Subject: Spraying drone for our college farm and its partner farms

Hello,

We run the farm-machinery workshop of an agricultural college. We need a multirotor drone that sprays water-based crop treatments on small, wet or steep plots where a tractor can't go, and disinfects yards between seasons. We and our partner farms would take 20 a year. We aim at 6,000 euros each for parts and labour, without batteries, and have little to spend on tooling.

It should carry 8.8 litres and spray 1.2 L/min at 3 bar through our standard nozzle body (G1/4 thread). One load must go out in one flight, with a fifth of the charge left at landing. Please use the packs that we own: six-cell lithium polymer, 22.2 V, 16 Ah, 77 x 193 x 66 mm, 1.95 kg, 20C, each with a 300 A fuse. Any filler opening should take our 54 x 4 mm canister cap.

Two people carry it to the field, so it may weigh 20 kg at most with packs and no liquid. Ready to fly, it must stand in a bay 2.1 m square.

If one motor stops with a full load, the drone must still come down under control. A full-load touchdown at 0.5 m/s on level ground must bend nothing. Somebody at the machine, and the pilot from a distance, must each be able to cut the drive power without relying on the flight computer.

It will be wet with spray and hosed down afterwards. Students will repair it with hand tools, a saw, a drill, a lathe and a small mill. They should be able to change a motor or an arm without disturbing the others, and take off whatever holds the liquid, for rinsing, without tools.

Regards,
Workshop manager

# The design

## What a full load asks for

With 8.8 kg of liquid and a 20 kg limit dry, the worst take-off mass is 28.8 kg. The parts below add up to an estimated 17.7 kg dry, so I size for 26.5 kg, or 260 N.

Spraying takes 8.8 / 1.2 = 7.3 min. Two of the customer's packs in series give 44.4 V and 710 Wh. With a fifth kept back, 568 Wh remain, which is 8.5 min at 4 kW. Hover power must therefore stay near 4 kW.

## How many rotors survive a dead motor

The stopped motor decides the layout. I compare motors of 62 N full thrust, balancing lift, tilt and yaw on those that remain.

| Choice | Option | Result |
|---|---|---|
| Rotors | Four | One loss leaves no balanced hover |
| | Six | Four must give 65 N each: more than they have |
| | **Eight** | None needs more than 46 N |
| Liquid | One tank under the hub | Central, but its filler lies under the hub |
| | **Two tanks outside the legs** | Fillers lie clear of the hub; must empty evenly |
| Frame | Carbon tube and plate | An estimated 15.5 kg dry, but dearer; its dust needs extraction |
| | **Aluminium** | Within the mass limit; sawn and drilled in the college |

Six rotors would need motors of about 88 N for the same reserve, and larger propellers. Eight smaller sets keep each spare cheap.

The motors stand on a 1,400 mm circle, 536 mm apart. Propellers of 457 mm leave 79 mm between tips and sweep a circle of 1,857 mm. The bay would admit larger propellers on longer arms, but these already lift 8 x 62 = 496 N, 1.9 times the weight.

## Motor, bearings and current

| Per rotor | Hover | Full thrust | Available |
|---|---|---|---|
| Thrust | 32.5 N | 62 N | |
| Torque (estimate) | 0.7 N m | 1.35 N m | 0.9 rated, 1.4 peak |
| Speed (estimate) | 5,600 rpm | 7,800 rpm | 220 rpm/V |

Hover shaft power is 8 x 0.7 x 586 rad/s = 3.3 kW, so 4 kW from the packs allows 82 % efficiency. At 0.043 N m/A, peak torque takes 33 A; the controller is rated 40 A. With a motor out, 46 N needs about 1.0 N m. That is above the continuous rating, so the pilot lands at once.

The propeller is driven directly. I buy stators and magnet rings, and make the base, bell and shaft. Two 8 x 19 x 6 mm bearings carry the rotor. The lower outer ring bears against a shoulder and takes the thrust; the upper one slides on a wave washer, which preloads both. The propeller screws pass through the shaft's disc into the bell, so the shaft doesn't carry the drive torque.

## Arms that students can replace

Each arm is a 25 x 1 mm tube, clamped at 180 and 240 mm from the centre. From the outer clamp's face to the motor is 455 mm, so full thrust gives 62 x 455 = 28,200 N mm. The section modulus is 435 mm³, hence 65 MPa, against a yield of 240 MPa and a fatigue strength near 95 MPa. A 1.5 mm wall would add about 0.4 kg over eight arms for strength that isn't needed.

The clamps are split blocks between two 2 mm hub plates. A dowel at each end sets the tube's angle. The lower blocks bolt to the bottom plate and the caps screw down on them, so an arm lifts out once the top plate and its two caps are off. A motor leaves with its mount: six bolts and one plug.

The speed controller sits inside the tube's tip, held against the wall by one screw, and the tube cools it.

## Landing without bending

Skids and rubber ends together give an estimated 270 N/mm. Stopping 26.5 kg from 0.5 m/s then takes 6 mm and 270 x 6 = 1,620 N, or 405 N at each skid end. The lever from the rubber's middle to the saddle is 228 mm, and the 25 x 1.5 mm tube has a modulus of 614 mm³: 150 MPa, against a yield of 240 MPa. A rubber sleeve in the middle of each skid, 6 mm off the ground, takes harder landings.

The tanks see an estimated 8 g, or about 420 N each with the pump behind. The cradle's upright is 70 mm wide, with a 4.5 mm hole. In 4 mm sheet it reaches 420 x 59 / 175 = 142 MPa; in 3 mm it would pass the yield of 5052-H32, typically 193 MPa. As EN 485-2 guarantees only 130 MPa, the cradle must go to 5 mm: 420 x 59.5 / 273 = 92 MPa.

## Two tanks, one nozzle

Each tank holds 4.4 L with about 5 % headroom. Its liquid passes a valved coupling, strainer, pump, check valve and flow meter to a manifold under the hub, where the customer's nozzle body screws in. Each pump gives 0.6 L/min of its 1.3, and is rated 3.5 bar. The flight controller matches the two meters, because one full and one empty tank would load the drone with 4.4 x 9.81 x 0.325 = 14 N m.

With the strainer unlatched and two straps open, a tank slides off outboard with its outlet shut. Seen from the front, the left tank hangs one hole, 27 mm, lower than the right.

## Power, leads and three ways to stop

Eight motors at 33 A draw about 260 A at most. The packs give 20 x 16 = 320 A, each behind a 300 A fuse. They lie in trays in the hub, and a board between them feeds the arms. Power and signal leads run inside the arm tubes; pump and meter leads enter through grommets with a bore for each.

With only the 300 A fuses, a short in one arm could stop every motor. Each arm's outlet therefore has a 35 A fuse on the board. It is rated only 6 % above the 33 A peak, and the 14 AWG silicone lead carries an estimated 36 A inside its tube. If heat opens the fuse, both must grow, to 40 A and 12 AWG.

A single 5 V converter would take the flight controller and the pilot's receiver down with it. The board has two: the load is 5.6 W, or 1.1 A, and either gives 2 A. The flight controller and the receiver are fed through separate fuses, so the pilot's cut-off works without the flight controller.

A solid-state switch joins the packs. A latching button in the rear wall and a channel of the pilot's transmitter each open it directly. The button lies inside the ring of rotors and can't be reached safely while they turn, so the person at the machine carries a radio stop, which comes with the drone. Its own receiver, fed from the lower pack, breaks the button's loop when it gets the command. A lost signal leaves the loop closed, so the stop is tried on the ground before each day's flying. A foam gasket under the canopy and seals at walls and arm roots close the bay.

## Twenty a year: materials and processes

The price aim rules out press tools and injection moulds. Only the tank and the canopy need moulds, both simple ones.

| Pieces | Material | Process |
|---|---|---|
| Hub, motor, tee and leg plates | 6061-T6 | Laser cut flat |
| Hub walls, cradles | 5052-H32, which bends without cracking | Laser cut, bent |
| Arms, legs, skids | 6061-T6 tube | Sawn, drilled |
| Clamps, leg sockets, skid saddles | 6061-T6 | Milled |
| Motor base, bell | 6061-T6 | Turned, then milled |
| Motor shaft | Stainless 303 | Turned |
| Tanks | HDPE | Rotomoulded |
| Canopy | ASA | Thermoformed, drilled |
| Battery trays, leg cores, tank saddles | PA12 | Printed |
| Manifold | Acetal | Milled |
| Gaskets, pads | Foam, EPDM | Cut from sheet |
| Power board | FR4, heavy copper | Circuit board |

Blow moulding would make the tanks faster, but 40 a year don't repay its tool. Pumps, meters, controllers, propellers, bearings, rubber ends and the other electronics are bought.

## Order of building

Motors and arms are built aside. The lower root blocks, leg plates and spray manifold go on the bottom plate, then the arms, walls and top plate. Legs, cradles, tanks and hoses follow, then the electronics. The packs are plugged in with the stop button latched. Propellers go on last.

## Against the brief

| Target | Verdict |
|---|---|
| 8.8 L | Met: 2 x 4.4 L |
| 1.2 L/min at 3 bar | To be tested; 0.5 bar is left for losses |
| One load a flight, a fifth left | To be tested; 8.5 min against 7.3 leaves 1.2 min for transit |
| Customer's packs, caps and nozzle body | Met in size: 80 x 195 mm trays, 54 x 4 mm necks, G1/4 port; ask whether the packs have QS8 plugs and may run in series |
| 20 kg dry | To be weighed; estimate 17.7 kg |
| 2.1 m bay | Met: 1,857 mm |
| One motor out | To be tested; 46 N needed of 62 |
| Touchdown at 0.5 m/s | Not shown: skid 150 MPa of 240, but cradle 142 MPa of 130 until it is 5 mm thick; then to be tested |
| Two stops without the flight computer | To be tested; the hand-held stop and the pilot's cut-off each open the main switch, but neither works if it fails closed: a second cut-off there has yet to be worked out |
| Spray and hosing | To be tested |
| Disinfecting yards | Open: chlorine or peracetic acid would attack the acetal spray parts and the pumps' polyamide; ask which agent is used, or choose all of these in PP |
| Motor and arm changed alone | Met: six bolts and a plug, or two caps under the top plate |
| Liquid parts off without tools | Tanks met: a latch and two straps each. Pumps, hoses and manifold need tools; fit hand-released joints, or ask whether flushing will do |
| 6,000 euros | Not costed, quotes needed before release; served by flat plates, sawn tube, two simple moulds and bought motor kits |

Two more weak spots stay open. A hand-held stop that is flat or out of reach does nothing, because a lost signal mustn't drop the drone: it needs a charge and link alarm, which isn't in the model yet. A landing on one skid goes on to its rubber sleeve even at 0.5 m/s: the blow on leg, leg plate and cradle must be worked out, and the sleeve softened if one would bend.

Next to do; all three tests hold up the release:

1. Test the hand-held stop's reach, and that a lost signal doesn't trip it in flight.
2. Cut off each 5 V converter in turn, and check that the other holds the whole load.
3. Check that an arm's fuse holds at full thrust in a hot hub, and that it clears a short at the arm's tip before a pack's fuse opens.

design.py (build123d, millimetres) builds the pieces and their assembly, and ends with product, the parts list, where each made piece names the folder of its shop programs. Its other words: bodies: what moves as one, the first standing still; joins: how the copies of a body hold; joints: a tree, each at 0 in the pose drawn; cables: drawn only; order: each copy with the way it comes from, and how far; show: about six seconds of the product at work; carries: the load of its use; yearly: how many are made in a year; spec: the ratings, loads, sizes and flows of such a product; drives: what moves each axis; tools: tool points with their payload; balances: it walks, flies, swims or balances. Part 1 of 3:

FILE: design.py
"""Eight-rotor crop sprayer: 1,400 mm motor circle, two 4.4 L tanks, one nozzle under the hub."""
from math import copysign, cos, radians, sin, tan

from build123d import *


TUBE_D, TUBE_WALL, ARM_WALL = 25, 1.5, 1
PLATE_T, HEAVY_T = 2, 4
M3_CLEAR, M4_CLEAR = 3.4, 4.5
LEAD_IN, RUBBER_GRIP = 0.4, 0.3
CLINCH_D = 4.2  # seat of an M3 self-clinching nut

# Rotors: numbered clockwise from the front left one; odd numbers turn anticlockwise
ARMS, FIRST_ARM = 8, 247.5
ARM_STEP = 360 / ARMS
MOTOR_R, ARM_Z = 700, 338
BLADE_ANGLES = (124, 85, 112, 28, 130, 103, 84, 42)

# Split clamps
BOLT_SPAN, CLAMP_GAP = 31, 1
CLAMP_W, CLAMP_H, CLAMP_T = 39, 31, 8
ROOT_W, ROOT_H, ROOT_T = 40, 40, 10
DOWEL_D, DOWEL_SEAT, DOWEL_PLAY = 3, 2.98, 0.1  # clocks the tube in its clamp
ROOT_SCREW_SEAT, ROOT_SCREW_BORE = 12, 6  # two sunk screws draw each root cap down on its tapped clamp
ROOT_STATIONS = (180, 240)
MOUNT_STATIONS = (616, 656, 732)
ARM_FROM, ARM_TO = 172, 736

# Hub
HUB_WALL_R, LOBE_R, LOBE_W, FLARE = 216, 248, 44, 40
HUB_Z = ARM_Z - ROOT_H / 2 - PLATE_T
FLOOR_Z, DECK_Z = HUB_Z + PLATE_T, ARM_Z + ROOT_H / 2 + PLATE_T
WALL_T, WALL_INSET, WALL_BEND_R, WALL_WING = 1.5, 3, 1.5, 28
TAB_W, TAB_Y, TAB_PLAY, TAB_LEAD_IN = 12, 28, 0.3, 0.8
WALL_SEAL_T, WALL_SEAL_W, WALL_SEAL_SET = 2, 5, 1.4  # closed-cell foam between each wall and the top plate
ROOT_SEAL = (50, 42, 5)  # the same foam behind each outer clamp: it shuts the split and the gaps to both walls
HATCH_W, HATCH_L = 82, 256  # the power board lifts out through it
TRAY_FROM, TRAY_TO, TRAY_NOTCH_W, TRAY_NOTCHES = -30, 52, 54, (-15, 36)  # notched for a finger behind the main plugs, and for the harness
SPACERS = [(x, y) for x in (-33, 33) for y in (-24, 46)]
SPACER_H, SPACER_STUD, SPACER_THREAD, STANDOFF_D, STANDOFF_L = 30, 6, 8, 4.2, 8
BREATHER_X, BREATHER_Y, BREATHER_L, BREATHER_STUD, BREATHER_BORE = 121, -150, 25, 7, 3
BREATHER_BARB = ((2.8, -BREATHER_L), (3.5, 3 - BREATHER_L), (3.5, -9), (4.5, -8))
GROMMET_AT, GROMMET_HOLE, GROMMET_GRIP, GROMMET_LIP, GROMMET_FLANGE = 128, 14, 0.7, 1.4, 2  # where the leads of pumps and flow meters enter
PUMP_LEAD_D, PUMP_LEAD_Y, METER_LEAD_D, METER_LEAD_Y = 6, 2.2, 3, -3.9  # each lead fills a bore of its own in the grommet
BUTTON_X, BUTTON_D, BUTTON_L, STOP_D, STOP_L, STOP_HEAD_D, PANEL_PLAY = 34, 12, 18, 16, 28, 30, 0.3  # both buttons sit in the rear wall

# Canopy; heights from its rim
GASKET_T, GASKET_W, GASKET_SET, GASKET_INSET = 4, 4, 2.9, 0.2
CANOPY_Z = DECK_Z + GASKET_SET
CANOPY_INSET, CANOPY_WALL, CANOPY_LEAN = 1, 1.6, 9
ROOF = ((260, 20), (190, 43), (135, 57), (65, 67))  # distance from the centre along an arm, height
CANOPY_H = ROOF[-1][1]
POCKET_R, POCKET_L, POCKET_W, POCKET_FLOOR, POCKET_DRAFT = 205, 26, 24, 25, 22
NYLON_T, THUMB_D, THUMB_H, THUMB_WAIST, THUMB_THREAD = 0.8, 12, 9, 3, 5  # captive thumb screws, sunk in the pockets
THUMB_L = 2 * NYLON_T + CANOPY_WALL + 2 * THUMB_THREAD
POST_FLATS, POST_THREAD, POST_H = 8, 12, GASKET_SET + POCKET_FLOOR - CANOPY_WALL - NYLON_T
KEY_ANGLE, KEY_SHIFT = 112.5, 4  # the rear post stands further out: turned any other way, the canopy rides up on two screw tips
CANOPY_GROMMET_X, CANOPY_GROMMET_H = -4, 7
GNSS_LEADS = ((-3.2, 3.5), (2.3, 5.2))  # place in the grommet, diameter
MAST_X = (-32, 40)
MAST_PLATE_W = 36  # spreads a knock on a mast over the roof
FOOT_D, FOOT_FLANGE_D, FOOT_FLANGE_T, FOOT_H, FOOT_SOCKET = 14, 26, 2.5, 37, 16
FOOT_PCD, FOOT_SCREW_ANGLES, FOOT_SET_Z = 20, (20, 160, 270), 25  # uneven, so that a foot fits only with its set screw to the rear
ROD_D, ROD_SEAT_D, ROD_LENGTHS, HEAD_SOCKET = 5, 5.1, (68, 78), 8
ROD_FLAT_Y, ROD_FLAT_L = 2, 9  # two flats in one plane carry the heading from the foot to the compass
WHIP_ANGLE, WHIP_SHIFT, WHIP_Z, WHIP_LEAN, WHIP_L = -45, 22, 9, 15, 82
SMA_D, SMA_HOLE = 6.35, 6.5  # SMA bulkhead, 1/4-36

# Motor; heights from the face of its plate
MOTOR_D, MOTOR_H, MOTOR_PCD = 62, 40.5, 35
BASE_FOOT_D, BASE_D, BASE_H = 50, 60, 8
TOWER_D, TOWER_H, TOWER_BORE, SEAT_D = 24, 29, 17, 28
BEARING_BORE, BEARING_D, BEARING_W = 8, 19, 6  # 698-2RS
BEARING_SEAT, FLOAT_SEAT = BEARING_D - 0.01, BEARING_D + 0.02  # M7 for the lower bearing, which takes the thrust; the upper one slides in G7
WAVE_BORE, WAVE_D, WAVE_GAP, WAVE_PRESS = 13.5, 18.7, 0.6, 0.15  # a wave washer under the upper outer ring preloads both; drawn flat
VENT_ANGLES = (90, 180, 270)
VENT_D, VENT_R, NOTCH_W, NOTCH_R, NOTCH_CORNER = 9, 21, 11, 16, 3
STATOR_D, STATOR_Z, STACK, TEETH = 52, 14, 14, 12
RING_D, RING_Z, RING_H, MAGNETS, AIR_GAP = 60, 12, 18, 14, 0.5
BELL_Z, WEB_Z, BELL_TOP, BELL_STEP_D, BELL_CHAMFER = 9, 33, 38, 57, 1.5
BELL_SHOULDER_Z, BELL_CROWN_D = 31, 59
BELL_WINDOWS, BELL_WINDOW_D, BELL_WINDOW_R = 6, 13, 20.5
BEARING_ZS = (BASE_H - BEARING_W, TOWER_H - BEARING_W)
JOURNAL_D, SLEEVE_BORE, SLEEVE_L = BEARING_BORE - 0.01, 8.2, BEARING_ZS[1] - BASE_H  # g6: the shaft slides out once its screw is off
SHAFT_Z = BEARING_ZS[0] + 0.3  # short of the lower ring's face, so that the washer clamps rings and sleeve
COLLAR_D, COLLAR_PRESS = 11, 0.03
DISC_D, PILOT_D, PILOT_H, PROP_PCD = 26, 4, 4, 18
WASHER_D, WASHER_T, END_THREAD = 11, 2.5, 10
MOTOR_Z = CLAMP_H / 2 + PLATE_T  # above the arm's axis
ESC_L, ESC_PLAY, ESC_NECK_D, ESC_SCREW_R, PLUG_L, PLUG_FLANGE = 64, 0.4, 14, 716, 9, 1  # the controller slides into the arm's tip
ESC_TO, SOCKET_R = ARM_TO - PLUG_L, ARM_TO + PLUG_FLANGE
PHASE_D, PHASE_PITCH, PHASE_Z = 2.8, 3.4, 4.5
PHASE_PLUG, NOSE_D, NOSE_L = (18, 16, 9), 12, 6  # elbow plug on the arm's tip
BUSH_L, BUSH_BORE = 5, 18  # keeps the leads off the tube's cut edge

# Propeller 18 x 6.1 in; sections: radius, chord, angle, thickness, height of the chord's middle
PROP_D, PROP_HUB_H = 457, 4.5
BLADE = ((7, 16, 0, 3.2, 1.7), (22, 18, 9, 3.6, 2.4), (40, 31, 23, 4.2, 5.5), (62, 43, 22, 4, 7), (88, 44, 16, 3.5, 7.5),
         (122, 39, 12, 3, 7.5), (160, 31, 9, 2.4, 7.5), (198, 21, 7, 1.8, 7.5), (220, 12, 6, 1.3, 7.5), (PROP_D / 2, 4, 6, 0.8, 7.5))
AEROFOIL = (((0.5, 0), (0.4, 0.4), (0.15, 0.65), (-0.2, 0.45), (-0.5, 0)), ((0.5, 0), (0.4, -0.25), (0.15, -0.35), (-0.2, -0.25), (-0.5, 0)))

# Landing gear
LEG_PLATE_T = 5
LEG_X, LEG_Z, LEG_TOP = 242, 39, HUB_Z - LEG_PLATE_T
SOCKET_W, SOCKET_L, SOCKET_H, SOCKET_PLAY = 42, 46, 55, 0.1
SOCKET_SCREWS = (30, 34)
SLIT_W, PINCH_Y, PINCH_ZS, LOCK_Z = 3, 18, (9, 29), 38
CORE_D, CORE_TOP, CORE_HOLE = 21.5, 160, 5  # keeps the hanger bolts from crushing the leg
CORE_FLANGE = (CLAMP_H - 0.5, TUBE_D, 2)  # stops the core at the leg's end, and clocks it between the tee plates
SKID_Z, SKID_L, SKID_END_D, SKID_END_L, SKID_END_WALL = 21, 588, 42, 42, 6
TEE_LEG_Z, TEE_SKID_Y, TEE_TOP = (50, 78), 45, 86
SKID_SADDLE_T, SKID_SADDLE_ZS, SKID_BOLT_ZS = 12, (-11, 23), (0, 18)  # heights from the skid's axis
BUMPER_D, BUMPER_L = 30, 76

# Tanks; sizes from the middle of a tank's bottom
TANK_X, TANK_W, TANK_H, TANK_WALL = 325, 114, 200, 3
TANK_L, WAIST_L, WAIST_DEPTH = 250, 74, 4  # 4.4 L and 5 % of headroom
TANK_TAPERS, TANK_ROUND = ((15, 46), (10, 28)), 16  # inward and upright run at the bottom and at the shoulder
NECK_D, NECK_H, NECK_Y, CAP_D, CAP_H = 54, 18, -77, 64, 20  # canister neck 54 x 4, over the crests
NECK_DOME = 12  # moulded on the neck and cut off
NECK_PITCH, NECK_THREAD_Z, NECK_THREAD_H, CAP_PLAY = 4, 7, 1.8, 0.4  # two moulded turns
NECK_ROOT = NECK_D - 2 * NECK_THREAD_H
SEAL_T, SEAL_SET = 2, 1.6
OUTLET_D, OUTLET_Z, PICKUP_STUB = 12, 27, 18
OUTLET_BUSH_BORE, OUTLET_BUSH_T, COUPLING_L, COUPLING_BORE, COUPLING_NOSE, BOWL_D, BOWL_L = 9, 2, 22, 8, 10, 20, 28
HANGER_Z, HANGER_PITCH, HANGER_BOLTS = 98, 27, 3
HANGER_FIRST = 21  # lowest of a cradle's four holes; the left tank hangs one hole lower than the right one
TANK_Z = {1: HANGER_Z - HANGER_FIRST, -1: HANGER_Z - HANGER_FIRST - HANGER_PITCH}
CRADLE_W, CRADLE_H, CRADLE_TOE, CRADLE_BEND_R = 70, 165, 36, 5
TONGUE_W, TONGUE_FROM, TONGUE_Y, TONGUE_H = 48, -80, TANK_L / 2 + 4, 128
TONGUE_SLOT, TONGUE_CHEEK, CHEEK_FROM, CHEEK_TO = 20, 16, 108, 45  # the outlet leaves outboard by the slot; the cheek makes up for it
PAD_Z, PAD_H = 56, 106
SADDLE_W, SADDLE_L, SADDLE_WRAP = 20, 72, 4
SADDLE_X = TANK_X - TANK_W / 2 - HEAVY_T - LEG_X
STRAP_W, STRAP_T, STRAP_Y = 20, 1.2, 22

# Pumps behind the tanks and the manifold over the nozzle
PUMP_Z, PUMP_AXIS, PUMP_PORT_Z, PUMP_INLET_X, PUMP_OUTLET_X, PUMP_GLAND_Z = 42, 27, 88, 53, -34, 12
SUCTION_D, PRESSURE_D, TAIL_L, ELBOW_X, CLIP_W = 12, 8, 10, 17, 6  # hoses, the tails that they are pushed over, and their clips
PUMP_INLET_Z = PUMP_PORT_Z - 9 - TAIL_L
PUMP_PLUG_D, PUMP_PLUG_L, PUMP_PLUG_PINS, PUMP_PLUG_Y = 10, 42, 12, 165
PUMP_PLUGS = ((412, 170, 8), (-426, 173, -16))  # x, height and lean of the plug in each pump's lead
METER, METER_GLAND = (17, 22, 30), 6
SWIVEL_FLATS, SWIVEL_H = 14, 5  # hexagon of a flow meter's swivel stud, drawn in one with its body
PUMP_SCREWS = [(x, z) for x in (-17, 17) for z in (24, 70)]
PUMP_SCREW_L, PUMP_WASHER_D, PUMP_WASHER_T = 12, 9, 0.8
MANIFOLD, MANIFOLD_CORNER = (56, 34, 18), 4
MANIFOLD_SCREWS, MANIFOLD_THREAD = ((-18, -11), (18, 11)), 10
G1_8, G1_8_CORE, G1_8_PITCH, INLET_THREAD = 9.73, 8.8, 0.907, 9  # ISO 228 G1/8
G1_4, G1_4_CORE, G1_4_PITCH, OUTLET_THREAD, OUTLET_DEPTH = 13.16, 11.8, 1.337, 10, 15  # ISO 228 G1/4
NOZZLE_D, NOZZLE_L, TIP_D, TIP_L, VALVE_L = 30, 30, 19, 14, 22

# Electrics
PACK, PACK_X, PACK_PAD_T = (77, 193, 66), 82, 2
PACK_STRAP_W, PACK_STRAP_Y, STRAP_SLOT, WELL_PLAY = 25, 48, 3, 4
PACK_TRAY, PACK_TRAY_WALL, PACK_FLOOR, PACK_FLOOR_T = (83, 198, 44), 1.5, 4, 2  # its rim lines the well, and the straps pass under its floor
PACK_TRAY_SCREWS = [(x, y) for x in (-32, 32) for y in (-68, 68)]
BOARD, BOARD_Z = (76, 150, 2.4), HUB_Z + STANDOFF_L
BOARD_TOP, BOARD_CORNER, BOARD_HOLE = BOARD_Z + BOARD[2], 2, 3.2
OUTLET_XS, OUTLET_Y, SIGNAL_Y = (9, 27), 64, 55.5
MAIN_X, MAIN_Y, MAIN_PITCH, MAIN_H = 17, -42, 16, 44
OUTLET_PITCH, OUTLET_PIN, MAIN_PIN = 7.2, 2.7, 8.2  # holes for the sockets' pins
FUSE, FUSE_PITCH, FUSES = (20, 8, 20), 10, [(s * 27, y) for y in (-8, 4, 16, 28) for s in (-1, 1)]  # one for each arm's outlet
CONVERTER, CONVERTER_YS = (22, 20, 10), (0, 26)
LINK_X, LINK_Y, LINK_HOLE, MAIN_LEAD_D = 7.5, -25, 6, 6.5  # where the main switch's two 8 AWG leads join the packs
PUMP_HEADER_X, HEADER_Y, SWITCH_HEADER = 20, 45, (-14, -4)
SWITCH, SWITCH_Y, SWITCH_SCREW_X, TERMINAL_Z, TERMINAL_L = (56, 50, 20), 165, 35, 8, 8
TRAY_Z = BOARD_TOP + SPACER_H
CONTROLLER, CONTROLLER_Y, CONTROLLER_PAD_T = (58, 44, 20), 7, 3
CONTROLLER_Z = TRAY_Z + PLATE_T + CONTROLLER_PAD_T
RADIO, RECEIVER, RADIO_X = (28, 50, 13), (26, 46, 14), 168
STOP_RECEIVER, STOP_RECEIVER_AT = (40, 26, 12), (98, 140)  # beside the main switch

BASED = (Align.CENTER, Align.CENTER, Align.MIN)
HUNG = (Align.CENTER, Align.CENTER, Align.MAX)
ARM_ANGLES = [FIRST_ARM - ARM_STEP * k for k in range(ARMS)]
POCKET_ANGLES = ARM_ANGLES[1::2]


def turned(x, y, angle):
    """The point x, y turned about the origin."""
    a = radians(angle)
    return x * cos(a) - y * sin(a), x * sin(a) + y * cos(a)


LOBE_CORNER = turned(LOBE_R, -LOBE_W / 2, ARM_STEP / 2)
WALL_HALF = LOBE_CORNER[1] - (LOBE_CORNER[0] - HUB_WALL_R) / tan(radians(FLARE))
ROOT_BOLTS = [turned(r, s * BOLT_SPAN / 2, a) for a in ARM_ANGLES for r in ROOT_STATIONS for s in (-1, 1)]
DECK_SCREWS = [turned(r, 0, a) for a in ARM_ANGLES for r in ROOT_STATIONS]
LEG_BOLTS = [(x, y) for x, y in ROOT_BOLTS if abs(y) < abs(x) * tan(radians(ARM_STEP / 2))]
MOUNT_BOLTS = [(r - MOTOR_R, s * BOLT_SPAN / 2) for r in MOUNT_STATIONS for s in (-1, 1)]
MOTOR_SCREWS = [turned(MOTOR_PCD / 2, 0, a) for a in range(45, 360, 90)]
PROP_SCREWS = [(s * PROP_PCD / 2, 0) for s in (-1, 1)]
TEE_BOLTS = [(s * BOLT_SPAN / 2, z) for z in TEE_LEG_Z for s in (-1, 1)] + [(s * TEE_SKID_Y, SKID_Z + z) for s in (-1, 1) for z in SKID_BOLT_ZS]
LEG_PLATE_BOLTS = [(x, y) for x, y in LEG_BOLTS if x > 0]
SOCKET_HOLES = [(s * SOCKET_SCREWS[0] / 2, t * SOCKET_SCREWS[1] / 2) for s in (-1, 1) for t in (-1, 1)]
HANGER_ZS = [HANGER_Z + HANGER_PITCH * k for k in range(HANGER_BOLTS)]
CRADLE_HOLES = [HANGER_FIRST + HANGER_PITCH * k for k in range(HANGER_BOLTS + 1)]
CANOPY_SCREWS = [turned(POCKET_R + KEY_SHIFT * (a == KEY_ANGLE), 0, a) for a in POCKET_ANGLES]
FOOT_SCREWS = [turned(FOOT_PCD / 2, 0, a) for a in FOOT_SCREW_ANGLES]
MAST_SCREWS = [(mast + x, y) for mast in MAST_X for x, y in FOOT_SCREWS]
PACK_NUTS = [(s * PACK_X + x, y) for s in (1, -1) for x, y in PACK_TRAY_SCREWS]
SWITCH_NUTS = [(s * SWITCH_SCREW_X, SWITCH_Y) for s in (1, -1)]
LINKS = [(s * LINK_X, LINK_Y) for s in (1, -1)]
# Outlet n of the power board, with control channel n, lies nearest to rotor n: its x, and its end of the board
OUTLETS = [(copysign(OUTLET_XS[abs(x) > abs(y)], x), copysign(1, y)) for x, y in (turned(1, 0, a) for a in ARM_ANGLES)]
WHIP_SEAT = (Rot(0, 0, WHIP_ANGLE) * Pos(HUB_WALL_R - CANOPY_INSET - WHIP_Z * tan(radians(CANOPY_LEAN)), WHIP_SHIFT, WHIP_Z)
             * Rot(0, 90 - CANOPY_LEAN, 0))


def section(*points):
    """Half of a round piece's section, from points (radius, height)."""
    with BuildSketch(Plane.XZ) as half:
        Polygon(*points, align=None)
    return half.sketch


def hub_outline(inset=0):
    """Eight flat walls, with a lobe for each arm between them."""
    side = [(LOBE_CORNER[0], -LOBE_CORNER[1]), (HUB_WALL_R, -WALL_HALF), (HUB_WALL_R, WALL_HALF), LOBE_CORNER]
    with BuildSketch() as outline:
        Polygon(*[turned(x, y, ARM_STEP * k) for k in range(ARMS) for x, y in side], align=None)
        if inset:
            offset(amount=-inset, kind=Kind.INTERSECTION)
    return outline.sketch


# ---------------------------------------------------------------- hub

def hub_blank():
    """What both hub plates share: the outline and the slots for the side walls."""
    with BuildSketch() as blank:
        add(hub_outline())
        fillet(blank.vertices(), 3)
        with PolarLocations(HUB_WALL_R - WALL_INSET - WALL_T / 2, ARMS), Locations((0, -TAB_Y), (0, TAB_Y)):
            Rectangle(WALL_T + TAB_PLAY, TAB_W + TAB_PLAY, mode=Mode.SUBTRACT)
    return blank.sketch


def make_bottom_plate():
    with BuildPart() as plate:
        with BuildSketch():
            add(hub_blank())
            with Locations(*ROOT_BOLTS):
                Circle(M3_CLEAR / 2, mode=Mode.SUBTRACT)
            with Locations(*SPACERS):
                Circle(STANDOFF_D / 2, mode=Mode.SUBTRACT)
            with Locations(*PACK_NUTS):
                Circle(CLINCH_D / 2, mode=Mode.SUBTRACT)
            with Locations(*MANIFOLD_SCREWS):
                Circle(M4_CLEAR / 2, mode=Mode.SUBTRACT)
            with Locations((0, BREATHER_Y)), GridLocations(2 * BREATHER_X, 0, 2, 1):
                Circle(3.2, mode=Mode.SUBTRACT)
            with Locations((0, GROMMET_AT)), GridLocations(2 * GROMMET_AT, 0, 2, 1):
                Circle(GROMMET_HOLE / 2, mode=Mode.SUBTRACT)
        extrude(amount=PLATE_T)
    return plate.part


def make_top_plate():
    well_x, well_y = PACK_X + PACK[0] / 2 + WELL_PLAY, PACK[1] / 2 + WELL_PLAY
    with BuildSketch() as wells:
        Rectangle(2 * well_x, 2 * well_y)
        Rectangle(HATCH_W, HATCH_L)
        fillet(wells.vertices(), 5)
    with BuildPart() as plate:
        with BuildSketch():
            add(hub_blank())
            add(wells.sketch, mode=Mode.SUBTRACT)
            with Locations(*CANOPY_SCREWS, *DECK_SCREWS):
                Circle(M4_CLEAR / 2, mode=Mode.SUBTRACT)
            with Locations(*SWITCH_NUTS):
                Circle(CLINCH_D / 2, mode=Mode.SUBTRACT)
        extrude(amount=PLATE_T)
    return plate.part


def make_controller_tray():
    with BuildPart() as tray:
        with BuildSketch() as outline:
            with Locations((0, TRAY_FROM)):
                Rectangle(BOARD[0], TRAY_TO - TRAY_FROM, align=(Align.CENTER, Align.MIN))
            for y, end in zip(TRAY_NOTCHES, (Align.MAX, Align.MIN)):
                with Locations((0, y)):
                    Rectangle(TRAY_NOTCH_W, TRAY_TO, align=(Align.CENTER, end), mode=Mode.SUBTRACT)
            fillet(outline.vertices(), 3)
            with Locations(*SPACERS):
                Circle(M3_CLEAR / 2, mode=Mode.SUBTRACT)
        extrude(amount=PLATE_T)
    return tray.part


WALL_CORNER = WALL_HALF + WALL_INSET * tan(radians(FLARE / 2))
WALL_H = ROOT_H - WALL_SEAL_SET
BUTTON_HOLES = ((0, STOP_D + PANEL_PLAY), (-BUTTON_X, BUTTON_D + PANEL_PLAY))  # place along the rear wall, diameter


def wall_plan():
    """Its outer face lies at x = 0; the wings bend outward to the two root clamps."""
    wing = (WALL_WING * sin(radians(FLARE)), WALL_CORNER + WALL_WING * cos(radians(FLARE)))
    with BuildSketch() as plan:
        with BuildLine():
            FilletPolyline((wing[0], -wing[1]), (0, -WALL_CORNER), (0, WALL_CORNER), wing, radius=WALL_BEND_R)
            offset(amount=WALL_T, side=Side.LEFT)
        make_face()
    return plan.sketch


def wall_tabs():
    """Two strips that stand out into both plates; x runs along the wall, y is the height."""
    with BuildSketch() as tabs:
        with Locations((0, ROOT_H / 2)), GridLocations(2 * TAB_Y, 0, 2, 1):
            Rectangle(TAB_W, ROOT_H + 2 * PLATE_T - 0.4)
        chamfer(tabs.vertices(), TAB_LEAD_IN)
    return tabs.sketch


def hub_wall(holes):
    with BuildPart() as wall:
        extrude(wall_plan(), amount=WALL_H, dir=(0, 0, 1))
        with BuildSketch(Plane.YZ):
            add(wall_tabs())
        extrude(amount=-WALL_T)
        for y, d in holes:
            with Locations(Pos(0, y, ROOT_H / 2) * Rot(0, 90, 0)):
                Hole(d / 2, WALL_T)
    return wall.part


def make_side_wall():
    return hub_wall(())


def make_rear_wall():
    return hub_wall(BUTTON_HOLES)


def make_wall_seal():
    """Lies on a wall's top edge, over its tabs, and butts against the root seals."""
    clamp_face = ROOT_STATIONS[1] - ROOT_T / 2
    with BuildPart() as seal:
        with BuildSketch():
            offset(wall_plan(), (WALL_SEAL_W - WALL_T) / 2, kind=Kind.INTERSECTION)
            with Locations((-WALL_T / 2, 0)), GridLocations(0, 2 * TAB_Y, 1, 2):
                Rectangle(WALL_T, TAB_W, mode=Mode.SUBTRACT)
            with Locations((WALL_INSET - HUB_WALL_R, 0)), PolarLocations(clamp_face, 2, -ARM_STEP / 2, 2 * ARM_STEP):
                Rectangle(4 * ROOT_T, ROOT_SEAL[0], mode=Mode.SUBTRACT)
                Rectangle(2 * ROOT_T, 2 * ROOT_W, align=(Align.MIN, Align.CENTER), mode=Mode.SUBTRACT)
        extrude(amount=WALL_SEAL_T, dir=(0, 0, 1))
    return seal.part


def make_root_seal():
    with BuildPart() as seal:
        with BuildSketch():
            Rectangle(*ROOT_SEAL[:2])
            Circle(TUBE_D / 2 - RUBBER_GRIP, mode=Mode.SUBTRACT)
        extrude(amount=ROOT_SEAL[2])
    return seal.part


def make_hub_spacer():
    with BuildPart() as spacer:
        with BuildSketch():
            RegularPolygon(5.5 / 2, 6, major_radius=False)
        extrude(amount=SPACER_H)
        Cylinder(1.5, SPACER_STUD, align=HUNG)
        chamfer(spacer.edges().sort_by(Axis.Z)[0], LEAD_IN)
        with Locations((0, 0, SPACER_H)):
            Hole(1.5, SPACER_THREAD)
    return spacer.part


def make_breather():
    """Vent nipple under the hub, on an M6 stud."""
    with BuildPart() as nipple:
        revolve(section((0, -BREATHER_L), *BREATHER_BARB, (4.5, 0), (3, 0), (3, BREATHER_STUD - LEAD_IN), (3 - LEAD_IN, BREATHER_STUD), (0, BREATHER_STUD)), Axis.Z)
        Hole(BREATHER_BORE / 2)
    return nipple.part


def clamp_half(width, height, thick):
    """The upper half of a split clamp round a tube along x."""
    with BuildPart() as clamp:
        with BuildSketch(Plane.YZ) as outline:
            with Locations((0, CLAMP_GAP / 2)):
                Rectangle(width, (height - CLAMP_GAP) / 2, align=(Align.CENTER, Align.MIN))
            Circle(TUBE_D / 2, mode=Mode.SUBTRACT)
            chamfer(outline.vertices(), LEAD_IN)
        extrude(amount=thick / 2, both=True)
    return clamp.part


def make_root_clamp():
    """The lower half, tapped from both faces: two bolts hold it to the bottom plate, and two screws draw its cap down."""
    with BuildPart() as clamp:
        add(clamp_half(ROOT_W, ROOT_H, ROOT_T))
        with GridLocations(0, BOLT_SPAN, 1, 2):
            Hole(1.5)
        Hole(DOWEL_SEAT / 2)
    return clamp.part


def make_root_cap():
    """The upper half, with a thread for the top plate."""
    with BuildPart() as cap:
        add(clamp_half(ROOT_W, ROOT_H, ROOT_T))
        with Locations((0, 0, ROOT_H / 2)):
            with GridLocations(0, BOLT_SPAN, 1, 2):
                CounterBoreHole(M3_CLEAR / 2, ROOT_SCREW_BORE / 2, ROOT_H / 2 - ROOT_SCREW_SEAT)
            Hole(2)
    return cap.part


def make_tube_clamp():
    with BuildPart() as clamp:
        add(clamp_half(CLAMP_W, CLAMP_H, CLAMP_T))
        with GridLocations(0, BOLT_SPAN, 1, 2):
            Hole(M3_CLEAR / 2)
        Hole(DOWEL_SEAT / 2)
    return clamp.part


# ---------------------------------------------------------------- canopy and masts

def canopy_body(inset=0, skirt=0):
    """The solid under the canopy's outer face, or under one that lies inset inside it; skirt runs it on below the rim."""
    lean, draft = radians(CANOPY_LEAN), radians(POCKET_DRAFT)
    with BuildPart() as roof:
        for reach, height in ((ROOF[0][0], -skirt - 1), *ROOF):
            with BuildSketch(Plane.XY.offset(height - inset)):
                RegularPolygon(reach, ARMS, major_radius=False)
        loft(ruled=True)
    with BuildPart() as body:
        with BuildSketch(Plane.XY.offset(-skirt)):
            add(hub_outline(CANOPY_INSET + inset / cos(lean) - skirt * tan(lean)))
        extrude(amount=CANOPY_H + skirt, taper=CANOPY_LEAN)
        add(roof.part, mode=Mode.INTERSECT)
        grow = 2 * inset * (1 / cos(draft) - tan(draft))
        for angle in POCKET_ANGLES:
            for rise in (0, 30):
                with BuildSketch(Plane.XY.offset(POCKET_FLOOR - inset + rise)), PolarLocations(POCKET_R, 1, angle):
                    Rectangle(POCKET_L + grow + 2 * rise * tan(draft), POCKET_W + grow + 2 * rise * tan(draft))
            loft(ruled=True, mode=Mode.SUBTRACT)
    return body.part


def make_canopy():
    with BuildPart() as canopy:
        add(canopy_body())
        add(canopy_body(CANOPY_WALL, skirt=2), mode=Mode.SUBTRACT)
        with Locations(*CANOPY_SCREWS):
            Hole(M4_CLEAR / 2)
        with Locations(*MAST_SCREWS):
            Hole(M3_CLEAR / 2)
        with Locations((CANOPY_GROMMET_X, 0)):
            Hole(GROMMET_HOLE / 2)
        with Locations(WHIP_SEAT):
            Cylinder(SMA_HOLE / 2, 10, mode=Mode.SUBTRACT)
    return canopy.part


def make_canopy_gasket():
    with BuildPart() as gasket:
        with BuildSketch():
            add(hub_outline(GASKET_INSET))
            add(hub_outline(GASKET_INSET + GASKET_W), mode=Mode.SUBTRACT)
        extrude(amount=GASKET_T)
    return gasket.part


def make_canopy_post():
    """The counterbore takes the thumb screw's thread once that is undone."""
    with BuildPart() as post:
        with BuildSketch():
            RegularPolygon(POST_FLATS / 2, 6, major_radius=False)
        extrude(amount=POST_H)
        Hole(1.65)
        Cylinder(2, POST_THREAD, align=BASED, mode=Mode.SUBTRACT)
        with Locations((0, 0, POST_H)):
            CounterBoreHole(2, M4_CLEAR / 2, THUMB_THREAD, POST_THREAD)
    return post.part


def make_thumb_screw():
    """Its waist slides in the canopy, and a retainer behind the thread keeps it there."""
    with BuildPart() as screw:
        with BuildSketch():
            Circle(THUMB_D / 2)
            with PolarLocations(THUMB_D / 2 + 0.4, 10):
                Circle(1, mode=Mode.SUBTRACT)
        extrude(amount=THUMB_H)
        revolve(section((0, 0), (THUMB_WAIST / 2, 0), (THUMB_WAIST / 2, THUMB_THREAD - THUMB_L), (2, THUMB_THREAD - THUMB_L), (2, LEAD_IN - THUMB_L),
                        (2 - LEAD_IN, -THUMB_L), (0, -THUMB_L)), Axis.Z)
    return screw.part


FOOT_PROFILE = ((FOOT_FLANGE_D / 2, 0), (FOOT_FLANGE_D / 2, FOOT_FLANGE_T), (FOOT_D / 2, FOOT_FLANGE_T), (FOOT_D / 2, 27), (4, FOOT_H))


def make_mast_foot():
    with BuildPart() as foot:
        revolve(section((0, 0), *FOOT_PROFILE, (0, FOOT_H)), Axis.Z)
        with Locations((0, 0, FOOT_H)):
            CounterSinkHole(ROD_SEAT_D / 2, ROD_SEAT_D / 2 + 0.3, FOOT_SOCKET, 90)
        with Locations(*FOOT_SCREWS):
            Hole(M3_CLEAR / 2)
        with Locations(Pos(0, 0, FOOT_SET_Z) * Rot(-90, 0, 0)):
            Cylinder(1.5, FOOT_D, align=BASED, mode=Mode.SUBTRACT)
    return foot.part


def make_mast_plate():
    with BuildPart() as plate:
        with BuildSketch():
            with Locations((sum(MAST_X) / 2, 0)):
                SlotCenterToCenter(MAST_X[1] - MAST_X[0], MAST_PLATE_W)
            with Locations(*MAST_SCREWS):
                Circle(M3_CLEAR / 2, mode=Mode.SUBTRACT)
            with Locations((CANOPY_GROMMET_X, 0)):
                Circle(GROMMET_HOLE / 2 + GROMMET_FLANGE, mode=Mode.SUBTRACT)
        extrude(amount=PLATE_T)
    return plate.part


def mast_rod(length):
    with BuildPart() as rod:
        Cylinder(ROD_D / 2, length, align=BASED)
        with Locations((0, ROD_FLAT_Y, 0), (0, ROD_FLAT_Y, length)):
            Box(ROD_D, ROD_D, 2 * ROD_FLAT_L, align=(Align.CENTER, Align.MIN, Align.CENTER), mode=Mode.SUBTRACT)
    return rod.part


def make_short_mast():
    return mast_rod(ROD_LENGTHS[0])


def make_long_mast():
    return mast_rod(ROD_LENGTHS[1])


def gnss_head(*profile):
    """Its socket has a flat, which faces the rear."""
    with BuildPart() as head:
        with BuildSketch(Plane.XZ):
            with BuildLine():
                Polyline((0, profile[-1][1] + 4.5), (0, HEAD_SOCKET), (ROD_SEAT_D / 2, HEAD_SOCKET), (ROD_SEAT_D / 2, 0), *profile)
                TangentArc((0, profile[-1][1] + 4.5), profile[-1], tangent=(1, 0))
            make_face()
        revolve(axis=Axis.Z)
        with Locations((0, ROD_FLAT_Y + (ROD_SEAT_D - ROD_D) / 2)):
            Box(4, 1, HEAD_SOCKET, align=(Align.CENTER, Align.MIN, Align.MIN))
    return head.part


def make_small_gnss():
    return gnss_head((5, 0), (6, 1), (24, 2), (29, 5), (29, 12), (27.5, 13.5))


def make_large_gnss():
    return gnss_head((5, 0), (5, 6), (15, 7), (17, 11), (33, 13), (36.5, 15), (36.5, 21), (35, 22))


def make_whip():
    """Telemetry whip on an SMA elbow; z is the wall's normal."""
    with BuildPart() as whip:
        Cylinder(SMA_D / 2, 9, align=HUNG)
        Cylinder(4.5, 20, align=BASED)
        with Locations(Pos(0, 0, 15) * Rot(0, WHIP_LEAN - 90 + CANOPY_LEAN, 0)):
            Cone(4.2, 2.8, WHIP_L, align=BASED)
    return whip.part


def grommet(wall, crown, bores):
    """Pushed in from above; its groove begins at z = 0 and fits the wall. bores: x, y and diameter for each lead, which it grips."""
    r = GROMMET_HOLE / 2
    with BuildPart() as part:
        revolve(section((0, -2), (r - 0.5, -2), (r + GROMMET_LIP, 0), (r + GROMMET_GRIP, 0), (r + GROMMET_GRIP, wall), (r + GROMMET_FLANGE, wall),
                        (r + GROMMET_FLANGE, wall + crown / 2), (r, wall + crown), (0, wall + crown)), Axis.Z)
        for x, y, d in bores:
            with Locations((x, y)):
                Hole(d / 2)
    return part.part


def make_canopy_grommet():
    return grommet(CANOPY_WALL, CANOPY_GROMMET_H, [(x, 0, d) for x, d in GNSS_LEADS])


def make_lead_grommet():
    return grommet(PLATE_T, 2, [(0, PUMP_LEAD_Y, PUMP_LEAD_D), (0, METER_LEAD_Y, METER_LEAD_D)])


def make_lead_tie():
    """Drawn tight on a pump's lead behind its grommet, so that a pull doesn't reach the plug."""
    with BuildPart() as tie:
        Cylinder(PUMP_LEAD_D / 2 + 1.2, 3.6, align=BASED)
        with Locations((PUMP_LEAD_D / 2 + 2.5, 0)):
            Box(4.5, 4.5, 3.6, align=BASED)
        Hole(PUMP_LEAD_D / 2)
    return tie.part


# ---------------------------------------------------------------- arms

def make_arm_tube():
    """Along x, with x = 0 at the hub's axis."""
    with BuildPart() as tube:
        with BuildSketch(Plane.YZ.offset(ARM_FROM)):
            Circle(TUBE_D / 2)
            Circle(TUBE_D / 2 - ARM_WALL, mode=Mode.SUBTRACT)
        extrude(amount=ARM_TO - ARM_FROM)
        with Locations((ROOT_STATIONS[0], 0), (MOUNT_STATIONS[0], 0)):
            Cylinder((DOWEL_D + DOWEL_PLAY) / 2, TUBE_D, align=HUNG, mode=Mode.SUBTRACT)
        with Locations((ESC_SCREW_R, 0)):
            Cylinder(M3_CLEAR / 2, TUBE_D, align=HUNG, mode=Mode.SUBTRACT)
    return tube.part


def mount_blank():
    """What both plates of a motor mount share; the origin lies on the motor's axis."""
    start, end = MOUNT_STATIONS[0] - CLAMP_T / 2 - MOTOR_R, MOUNT_STATIONS[-1] + CLAMP_T / 2 - MOTOR_R
    with BuildSketch() as blank:
        with Locations(((start + end) / 2, 0)):
            RectangleRounded(end - start, CLAMP_W, 2)
        Circle(BASE_FOOT_D / 2)
        with Locations(*MOUNT_BOLTS):
            Circle(M3_CLEAR / 2, mode=Mode.SUBTRACT)
        with Locations((sum(MOUNT_STATIONS[:2]) / 2 - MOTOR_R, 0)):
            RectangleRounded(24, 20, 5, mode=Mode.SUBTRACT)
    return blank.sketch


def make_motor_plate():
    with BuildPart() as plate:
        with BuildSketch():
            add(mount_blank())
            Circle(7, mode=Mode.SUBTRACT)
            for angle in VENT_ANGLES:  # the cooling air leaves here, and spray drains; those at the sides are open to the edge
                with PolarLocations(VENT_R + VENT_D / 4, 1, angle):
                    SlotCenterToCenter(VENT_D / 2, VENT_D, mode=Mode.SUBTRACT)
            with Locations(*MOTOR_SCREWS):
                Circle(M3_CLEAR / 2, mode=Mode.SUBTRACT)
        extrude(amount=PLATE_T)
    return plate.part


def make_under_plate():
    with BuildPart() as plate:
        with BuildSketch():
            add(mount_blank())
            with Locations((sum(MOUNT_STATIONS[1:]) / 2 - MOTOR_R, 0)):
                RectangleRounded(58, 20, 5, mode=Mode.SUBTRACT)
        extrude(amount=PLATE_T)
    return plate.part


def phase_nose():
    """The motor socket's nose, with a flat as its key."""
    with BuildSketch() as nose:
        Circle(NOSE_D / 2)
        with Locations((NOSE_D - 1.5, 0)):
            Rectangle(NOSE_D, NOSE_D, mode=Mode.SUBTRACT)
    return nose.sketch


ESC_WALL, ESC_THREAD = TUBE_D / 2 - ARM_WALL, 7


def make_esc():
    """Along z, x pointing down. Its screw draws it against the tube, which cools it; the neck brings the motor socket out through the tube plug."""
    with BuildPart() as esc:
        with Locations((ESC_PLAY / 2, 0)):
            Cylinder(ESC_WALL - ESC_PLAY / 2, ESC_L, align=HUNG)
        chamfer(esc.edges().filter_by(GeomType.CIRCLE), 1)
        Cylinder(ESC_NECK_D / 2, SOCKET_R - ESC_TO, align=BASED)
        extrude(phase_nose(), amount=SOCKET_R - ESC_TO + NOSE_L)
        with Locations(Pos(ESC_WALL, 0, ESC_SCREW_R - ESC_TO) * Rot(0, 90, 0)):
            Hole(1.5, ESC_THREAD)
    return esc.part


def make_phase_plug():
    """Along z, x pointing down; the leads leave upward."""
    with BuildPart() as plug:
        with Locations(((PHASE_PLUG[1] - PHASE_PLUG[0]) / 2, 0)):
            add(block(PHASE_PLUG, 4))
        extrude(phase_nose(), amount=NOSE_L + 0.5, mode=Mode.SUBTRACT)
    return plug.part


def rubber_stopper(length, bore):
    """What is pushed into an arm's end: along z, its flange on z = 0."""
    r, rim = TUBE_D / 2 - ARM_WALL, TUBE_D / 2 - 0.1
    with BuildPart() as stopper:
        revolve(section((0, -length), (r - 1, -length), (r + RUBBER_GRIP, 1.5 - length), (r + RUBBER_GRIP, 0), (rim, 0), (rim, PLUG_FLANGE), (0, PLUG_FLANGE)), Axis.Z)
        Hole(bore / 2)
    return stopper.part


def make_lead_bush():
    return rubber_stopper(BUSH_L, BUSH_BORE)


def make_tube_plug():
    return rubber_stopper(PLUG_L, ESC_NECK_D - 2 * RUBBER_GRIP)


# ---------------------------------------------------------------- motors

BASE_PROFILE = ((BASE_FOOT_D / 2, 0), (BASE_D / 2, 5), (BASE_D / 2, BASE_H), (SEAT_D / 2, BASE_H), (SEAT_D / 2, STATOR_Z), (TOWER_D / 2, STATOR_Z),
                (TOWER_D / 2, TOWER_H - LEAD_IN), (TOWER_D / 2 - LEAD_IN, TOWER_H))
WAVE_Z = BEARING_ZS[1] - WAVE_GAP
BASE_BORE = ((FLOAT_SEAT / 2 + LEAD_IN, TOWER_H), (FLOAT_SEAT / 2, TOWER_H - LEAD_IN), (FLOAT_SEAT / 2, WAVE_Z), (TOWER_BORE / 2, WAVE_Z),
             (TOWER_BORE / 2, BASE_H), (BEARING_SEAT / 2, BASE_H), (BEARING_SEAT / 2, LEAD_IN), (BEARING_SEAT / 2 + LEAD_IN, 0))
BASE_VENTS = [turned(VENT_R, 0, a) for a in VENT_ANGLES]


def make_motor_base():
    with BuildPart() as base:
        revolve(section(*BASE_PROFILE, *BASE_BORE), Axis.Z)
        with Locations(*MOTOR_SCREWS):
            Hole(1.5)
        with Locations(*BASE_VENTS):
            Hole(VENT_D / 2)
        with BuildSketch(), Locations((NOTCH_R + BASE_D / 4, 0)):
            RectangleRounded(BASE_D / 2, NOTCH_W, NOTCH_CORNER)  # takes the stator's lead block, and so clocks it
        extrude(amount=BASE_H, mode=Mode.SUBTRACT)
    return base.part


def make_stator():
    with BuildPart() as stator:
        with BuildSketch(Plane.XY.offset(STATOR_Z)):
            Circle(STATOR_D / 2)
            Circle(STATOR_D / 2 - 1.2, mode=Mode.SUBTRACT)
            with PolarLocations(STATOR_D / 2, TEETH, 180 / TEETH):
                Rectangle(5, 2, mode=Mode.SUBTRACT)
            with PolarLocations(20, TEETH):
                Rectangle(10.5, 4)
            Circle(15.5)
            Circle(TOWER_D / 2 + 0.03, mode=Mode.SUBTRACT)
        extrude(amount=STACK)
        with Locations((0, 0, STATOR_Z + STACK / 2)), PolarLocations(20, TEETH):
            Box(8, 7.6, STACK + 7)
        with Locations((21.5, 0, 2)):
            Box(5, NOTCH_W - 0.4, STATOR_Z - 4, align=BASED)
    return stator.part


def make_magnet_ring():
    with BuildPart() as ring:
        with BuildSketch(Plane.XY.offset(RING_Z)):
            Circle(BELL_STEP_D / 2 + 0.5)
            Circle(STATOR_D / 2 + AIR_GAP, mode=Mode.SUBTRACT)
            with PolarLocations(STATOR_D / 2 + AIR_GAP, MAGNETS):
                Rectangle(3, 2.5, mode=Mode.SUBTRACT)
        extrude(amount=RING_H - 1)
        revolve(section((BELL_STEP_D / 2, RING_Z), (RING_D / 2 - 0.03, RING_Z), (RING_D / 2 - 0.03, RING_Z + RING_H - 0.5),
                        (RING_D / 2 - 0.5, RING_Z + RING_H), (BELL_STEP_D / 2, RING_Z + RING_H)), Axis.Z)
    return ring.part


BELL_BORE = ((RING_D / 2 + 0.3, BELL_Z), (RING_D / 2, BELL_Z + 0.3), (RING_D / 2, RING_Z + RING_H), (BELL_STEP_D / 2, RING_Z + RING_H), (BELL_STEP_D / 2, WEB_Z))
BELL_CROWN = ((BELL_CROWN_D / 2 - BELL_CHAMFER, BELL_TOP), (BELL_CROWN_D / 2, BELL_TOP - BELL_CHAMFER),
              (BELL_CROWN_D / 2, BELL_SHOULDER_Z + (MOTOR_D - BELL_CROWN_D) / 2), (MOTOR_D / 2, BELL_SHOULDER_Z))
BELL_VENTS = [turned(BELL_WINDOW_R, 0, 360 / BELL_WINDOWS * (k + 0.5)) for k in range(BELL_WINDOWS)]


def make_motor_bell():
    with BuildPart() as bell:
        revolve(section(*BELL_BORE, (COLLAR_D / 2, WEB_Z), (COLLAR_D / 2, BELL_TOP - 0.6), (COLLAR_D / 2 + 0.6, BELL_TOP), *BELL_CROWN,
                        (MOTOR_D / 2, BELL_Z)), Axis.Z)
        with Locations(*BELL_VENTS):
            Hole(BELL_WINDOW_D / 2)
        with Locations(*PROP_SCREWS):
            Hole(1.5)
    return bell.part


SHAFT_PROFILE = ((JOURNAL_D / 2 - LEAD_IN, SHAFT_Z), (JOURNAL_D / 2, SHAFT_Z + LEAD_IN), (JOURNAL_D / 2, TOWER_H),
                 ((COLLAR_D + COLLAR_PRESS) / 2 - 0.3, TOWER_H), ((COLLAR_D + COLLAR_PRESS) / 2, TOWER_H + 0.8), ((COLLAR_D + COLLAR_PRESS) / 2, BELL_TOP),
                 (DISC_D / 2, BELL_TOP), (DISC_D / 2, MOTOR_H), (PILOT_D / 2 - 0.02, MOTOR_H), (PILOT_D / 2 - 0.02, MOTOR_H + PILOT_H - LEAD_IN),
                 (PILOT_D / 2 - LEAD_IN, MOTOR_H + PILOT_H))


def make_motor_shaft():
    with BuildPart() as shaft:
        revolve(section((0, SHAFT_Z), *SHAFT_PROFILE, (0, MOTOR_H + PILOT_H)), Axis.Z)
        with Locations(*PROP_SCREWS):
            Hole(M3_CLEAR / 2)
        with Locations((0, 0, SHAFT_Z)):
            Cylinder(2, END_THREAD, align=BASED, mode=Mode.SUBTRACT)
            Cylinder(1.65, END_THREAD + 2.5, align=BASED, mode=Mode.SUBTRACT)
    return shaft.part


def make_shaft_washer():
    return ring(M4_CLEAR, WASHER_D, WASHER_T)


def make_bearing_sleeve():
    return ring(SLEEVE_BORE, WASHER_D, SLEEVE_L)


def make_wave_washer():
    return ring(WAVE_BORE, WAVE_D, WAVE_GAP + WAVE_PRESS)


def make_inner_ring():
    return ring(BEARING_BORE, 11.5, BEARING_W)


def make_outer_ring():
    with BuildPart() as outer:
        revolve(section((5.77, 0.3), (8.2, 0.3), (8.2, 0), (BEARING_D / 2, 0), (BEARING_D / 2, BEARING_W), (8.2, BEARING_W), (8.2, BEARING_W - 0.3),
                        (5.77, BEARING_W - 0.3)), Axis.Z)
    return outer.part


def propeller(hand):
    """hand 1 lifts when it turns anticlockwise, -1 when it turns clockwise."""
    with BuildPart() as blade:
        for radius, chord, angle, thick, height in BLADE:
            top, under = ([turned(hand * along * chord, up * thick, hand * angle) for along, up in side] for side in AEROFOIL)
            with BuildSketch(Plane.YZ.offset(radius).shift_origin((radius, 0, height))):
                with BuildLine():
                    Spline(*top)
                    Spline(*under)
                make_face()
        loft()
    with BuildPart() as prop:
        Cylinder(DISC_D / 2, PROP_HUB_H, align=BASED)
        with PolarLocations(0, 2):
            add(blade.part)
        Hole(PILOT_D / 2, 2 * PROP_HUB_H)
        with Locations(*PROP_SCREWS):
            Hole(1.6, 2 * PROP_HUB_H)
    return prop.part


def make_ccw_propeller():
    return propeller(1)


def make_cw_propeller():
    return propeller(-1)


def make_propeller_cap():
    with BuildPart() as cap:
        with BuildSketch():
            Circle(DISC_D / 2)
            Circle(M4_CLEAR / 2, mode=Mode.SUBTRACT)
            with Locations(*PROP_SCREWS):
                Circle(M3_CLEAR / 2, mode=Mode.SUBTRACT)
        extrude(amount=PLATE_T)
    return cap.part


# ---------------------------------------------------------------- landing gear

def make_leg_plate():
    """Bridges two arm roots; the origin lies on the hub's axis."""
    (x0, y0), (x1, y1) = sorted((x, y) for x, y in LEG_PLATE_BOLTS if y > 0)
    half = [(x0 - 8, y0 + 5), (x1 + 7, y1 + 12), (LEG_X + SOCKET_W / 2 + 1, SOCKET_L / 2 + 2)]
    with BuildPart() as plate:
        with BuildSketch() as outline:
            Polygon(*[(x, -y) for x, y in half], *half[::-1], align=None)
            fillet(outline.vertices(), 6)
            with Locations(((x0 + HUB_WALL_R) / 2 - 3, 0)):
                RectangleRounded(36, 64, 10, mode=Mode.SUBTRACT)
            with Locations(*LEG_PLATE_BOLTS):
                Circle(M3_CLEAR / 2, mode=Mode.SUBTRACT)
            with Locations((LEG_X, 0)), Locations(*SOCKET_HOLES):
                Circle(M4_CLEAR / 2, mode=Mode.SUBTRACT)
        extrude(amount=LEG_PLATE_T)
    return plate.part


SOCKET_THREAD, SOCKET_CORNER = 11, 3
SOCKET_CROSS_SCREWS = [*[(PINCH_Y, z) for z in PINCH_ZS], (0, LOCK_Z)]  # two across the slit, one through the leg
LEG_HOLES = [*HANGER_ZS, LEG_TOP - SOCKET_H + LOCK_Z]


def make_leg_socket():
    with BuildPart() as socket:
        with BuildSketch():
            RectangleRounded(SOCKET_W, SOCKET_L, SOCKET_CORNER)
        extrude(amount=SOCKET_H)
        with Locations(Rot(180, 0, 0)):
            CounterSinkHole((TUBE_D + SOCKET_PLAY) / 2, (TUBE_D + SOCKET_PLAY) / 2 + 0.5, counter_sink_angle=90)
        with Locations(*[(x, y, SOCKET_H) for x, y in SOCKET_HOLES]):
            Hole(2, SOCKET_THREAD)
            Hole(1.65, SOCKET_THREAD + 2.5)
        Box(SLIT_W, SOCKET_L, SOCKET_H, align=(Align.CENTER, Align.MIN, Align.MIN), mode=Mode.SUBTRACT)
        with Locations(*[Pos(0, y, z) * Rot(0, 90, 0) for y, z in SOCKET_CROSS_SCREWS]):
            Cylinder(M4_CLEAR / 2, SOCKET_W, align=BASED, mode=Mode.SUBTRACT)
            Cylinder(2, SOCKET_W, align=HUNG, mode=Mode.SUBTRACT)
    return socket.part

def make_leg_tube():
    """z = 0 is the floor."""
    with BuildPart() as tube:
        with BuildSketch(Plane.XY.offset(LEG_Z)):
            Circle(TUBE_D / 2)
            Circle(TUBE_D / 2 - TUBE_WALL, mode=Mode.SUBTRACT)
        extrude(amount=LEG_TOP - LEG_Z)
        with Locations(*[Pos(0, 0, z) * Rot(0, 90, 0) for z in LEG_HOLES]):
            Hole(M4_CLEAR / 2)
        with Locations(Pos(0, 0, TEE_LEG_Z[0]) * Rot(0, 90, 0)):
            Cylinder((DOWEL_D + DOWEL_PLAY) / 2, TUBE_D, align=HUNG, mode=Mode.SUBTRACT)
    return tube.part


def make_leg_core():
    """z = 0 is the floor. It goes in from below, up to its flange; the leg's dowel ends in it."""
    r = CORE_D / 2
    with BuildPart() as core:
        with Locations((0, 0, LEG_Z - CORE_FLANGE[2])):
            add(block(CORE_FLANGE, 3))
        revolve(section((0, LEG_Z), (r, LEG_Z), (r, CORE_TOP - 1), (r - 1, CORE_TOP), (0, CORE_TOP)), Axis.Z)
        with Locations(*[Pos(0, 0, z) * Rot(0, 90, 0) for z in HANGER_ZS]):
            Hole(CORE_HOLE / 2)
        with Locations(Pos(0, 0, TEE_LEG_Z[0]) * Rot(0, 90, 0)):
            Cylinder(M3_CLEAR / 2, CORE_D, align=HUNG, mode=Mode.SUBTRACT)
    return core.part


def make_skid_tube():
    """The two bolt holes lie on the neutral axis."""
    with BuildPart() as tube:
        with BuildSketch(Plane.XZ):
            Circle(TUBE_D / 2)
            Circle(TUBE_D / 2 - TUBE_WALL, mode=Mode.SUBTRACT)
        extrude(amount=SKID_L / 2, both=True)
        with Locations(*[Pos(0, s * TEE_SKID_Y, 0) * Rot(0, 90, 0) for s in (-1, 1)]):
            Hole(M3_CLEAR / 2)
    return tube.part


def make_skid_saddle():
    """Straddles a tube along x, between the tee plates: a landing bears on its crown, and a cross bolt keeps the skid in."""
    low, high = SKID_SADDLE_ZS
    with BuildPart() as saddle:
        with BuildSketch(Plane.YZ) as outline:
            with Locations((0, low)):
                Rectangle(CLAMP_H, high - low, align=(Align.CENTER, Align.MIN))
                SlotCenterToCenter(-2 * low, TUBE_D, rotation=90, mode=Mode.SUBTRACT)
            chamfer(outline.vertices().group_by(Axis.Y)[0] + outline.vertices().group_by(Axis.Y)[-1], LEAD_IN)
        extrude(amount=SKID_SADDLE_T / 2, both=True)
        with Locations(*[Pos(0, 0, z) * Rot(90, 0, 0) for z in SKID_BOLT_ZS]):
            Hole(M3_CLEAR / 2)
    return saddle.part


def make_skid_bumper():
    return ring(TUBE_D - 2 * RUBBER_GRIP, BUMPER_D, BUMPER_L)


def make_tee_plate():
    """Lies flat, with y as the height above the floor."""
    # Outline and windows
    reach, low, high = TEE_SKID_Y + 7, SKID_Z + SKID_SADDLE_ZS[0], SKID_Z + SKID_SADDLE_ZS[1] + 1
    half = [(reach, low), (reach, high), (CLAMP_W / 2 + 3, TEE_TOP)]
    with BuildPart() as plate:
        with BuildSketch() as outline:
            Polygon(*half, *[(-x, y) for x, y in half[::-1]], align=None)
            fillet(outline.vertices(), 4)
            with Locations(*TEE_BOLTS):
                Circle(M3_CLEAR / 2, mode=Mode.SUBTRACT)
            with Locations((0, (low + high) / 2)):
                SlotOverall(62, 18, mode=Mode.SUBTRACT)
            with Locations((0, sum(TEE_LEG_Z) / 2)):
                Circle(8, mode=Mode.SUBTRACT)
        extrude(amount=PLATE_T)
    return plate.part


def make_skid_end():
    """Along z; the tube ends at z = 0."""
    with BuildPart() as end:
        with Locations((0, 0, SKID_END_WALL)):
            Cylinder(SKID_END_D / 2, SKID_END_L, align=HUNG)
        fillet(end.edges().filter_by(GeomType.CIRCLE), 5)
        with Locations(Pos(0, 0, SKID_END_WALL - SKID_END_L) * Rot(180, 0, 0)):
            CounterSinkHole(TUBE_D / 2 - 0.5, TUBE_D / 2 + 1, SKID_END_L - SKID_END_WALL, 90)
        with BuildSketch(Plane.XY.offset(SKID_END_WALL)):
            Circle(14.5)
            Circle(11, mode=Mode.SUBTRACT)
        extrude(amount=-1.5, mode=Mode.SUBTRACT)
    return end.part


# ---------------------------------------------------------------- tanks and spray line

def tank_section(inset=0):
    (foot_in, foot_up), (top_in, top_up) = TANK_TAPERS
    half = [(TANK_W / 2 - foot_in, 0), (TANK_W / 2, foot_up), (TANK_W / 2, TANK_H - top_up), (TANK_W / 2 - top_in, TANK_H)]
    with BuildSketch() as outline:
        Polygon(*half, *[(-x, z) for x, z in half[::-1]], align=None)
        levels = outline.vertices().group_by(Axis.Y)
        fillet(levels[0] + levels[3], 22)
        fillet([v for v in outline.vertices() if abs(v.X) > TANK_W / 2 - 0.01], 50)
        if inset:
            offset(amount=-inset)
    return outline.sketch


def neck_turn(play=0):
    """One turn of the neck's thread, rising from z = 0. Play is added above and outside: a cap bears on the lower flank."""
    root, tip = NECK_ROOT / 2 - 0.5, NECK_D / 2 + play
    with BuildPart() as turn:
        with BuildLine() as helix:
            Helix(NECK_PITCH, NECK_PITCH, NECK_ROOT / 2)
        sweep(section((root, -1.5), (tip, (tip - root) / 2 - 1.5), (tip, 1.5 + 2 * play - (tip - root) / 2), (root, 1.5 + 2 * play)), helix.wire(), is_frenet=True)
    return turn.part


def tank_body(inset=0):
    """The closed moulding as a solid, or what lies inset within it."""
    with BuildPart() as lobe:
        with BuildSketch(Plane.XZ.offset(WAIST_L / 2 + inset)):
            add(tank_section(inset))
        extrude(amount=(TANK_L - WAIST_L) / 2 - 2 * inset)
        fillet(lobe.faces().sort_by(Axis.Y)[0].edges(), TANK_ROUND - inset)
        chamfer(lobe.faces().sort_by(Axis.Y)[-1].edges(), WAIST_DEPTH + 1 - 0.6 * inset)
    r, top = NECK_ROOT / 2 - inset, TANK_H - inset
    root = [(r + inset, top - 5), (r + inset, top), (r, TANK_H)] if inset else [(r, top - 5)]
    with BuildPart() as neck:
        revolve(section((0, top - 5), *root, (r, top + NECK_H + NECK_DOME), (0, top + NECK_H + NECK_DOME)), Axis.Z)
        fillet(neck.edges().sort_by(Axis.Z)[-1], 8 - inset)
        for k in range(0 if inset else 2):
            add(Pos(0, 0, TANK_H + NECK_THREAD_Z + k * NECK_PITCH) * Rot(0, 0, 90) * neck_turn())
    with BuildPart() as body:
        add(lobe.part)
        mirror(about=Plane.XZ)
        with BuildSketch(Plane.XZ):
            add(tank_section(WAIST_DEPTH + inset))
        extrude(amount=WAIST_L / 2 + 20, both=True)
        with Locations((0, NECK_Y)):
            add(neck.part)
    return body.part


def make_tank():
    with BuildPart() as tank:
        add(tank_body())
        add(tank_body(TANK_WALL), mode=Mode.SUBTRACT)
        with Locations((0, NECK_Y, TANK_H + NECK_H)):
            Box(CAP_D, CAP_D, 2 * NECK_DOME, align=BASED, mode=Mode.SUBTRACT)
        with Locations(Pos(0, TANK_L / 2, OUTLET_Z) * Rot(-90, 0, 0)):
            Hole(OUTLET_D / 2, 2 * TANK_WALL)
    return tank.part
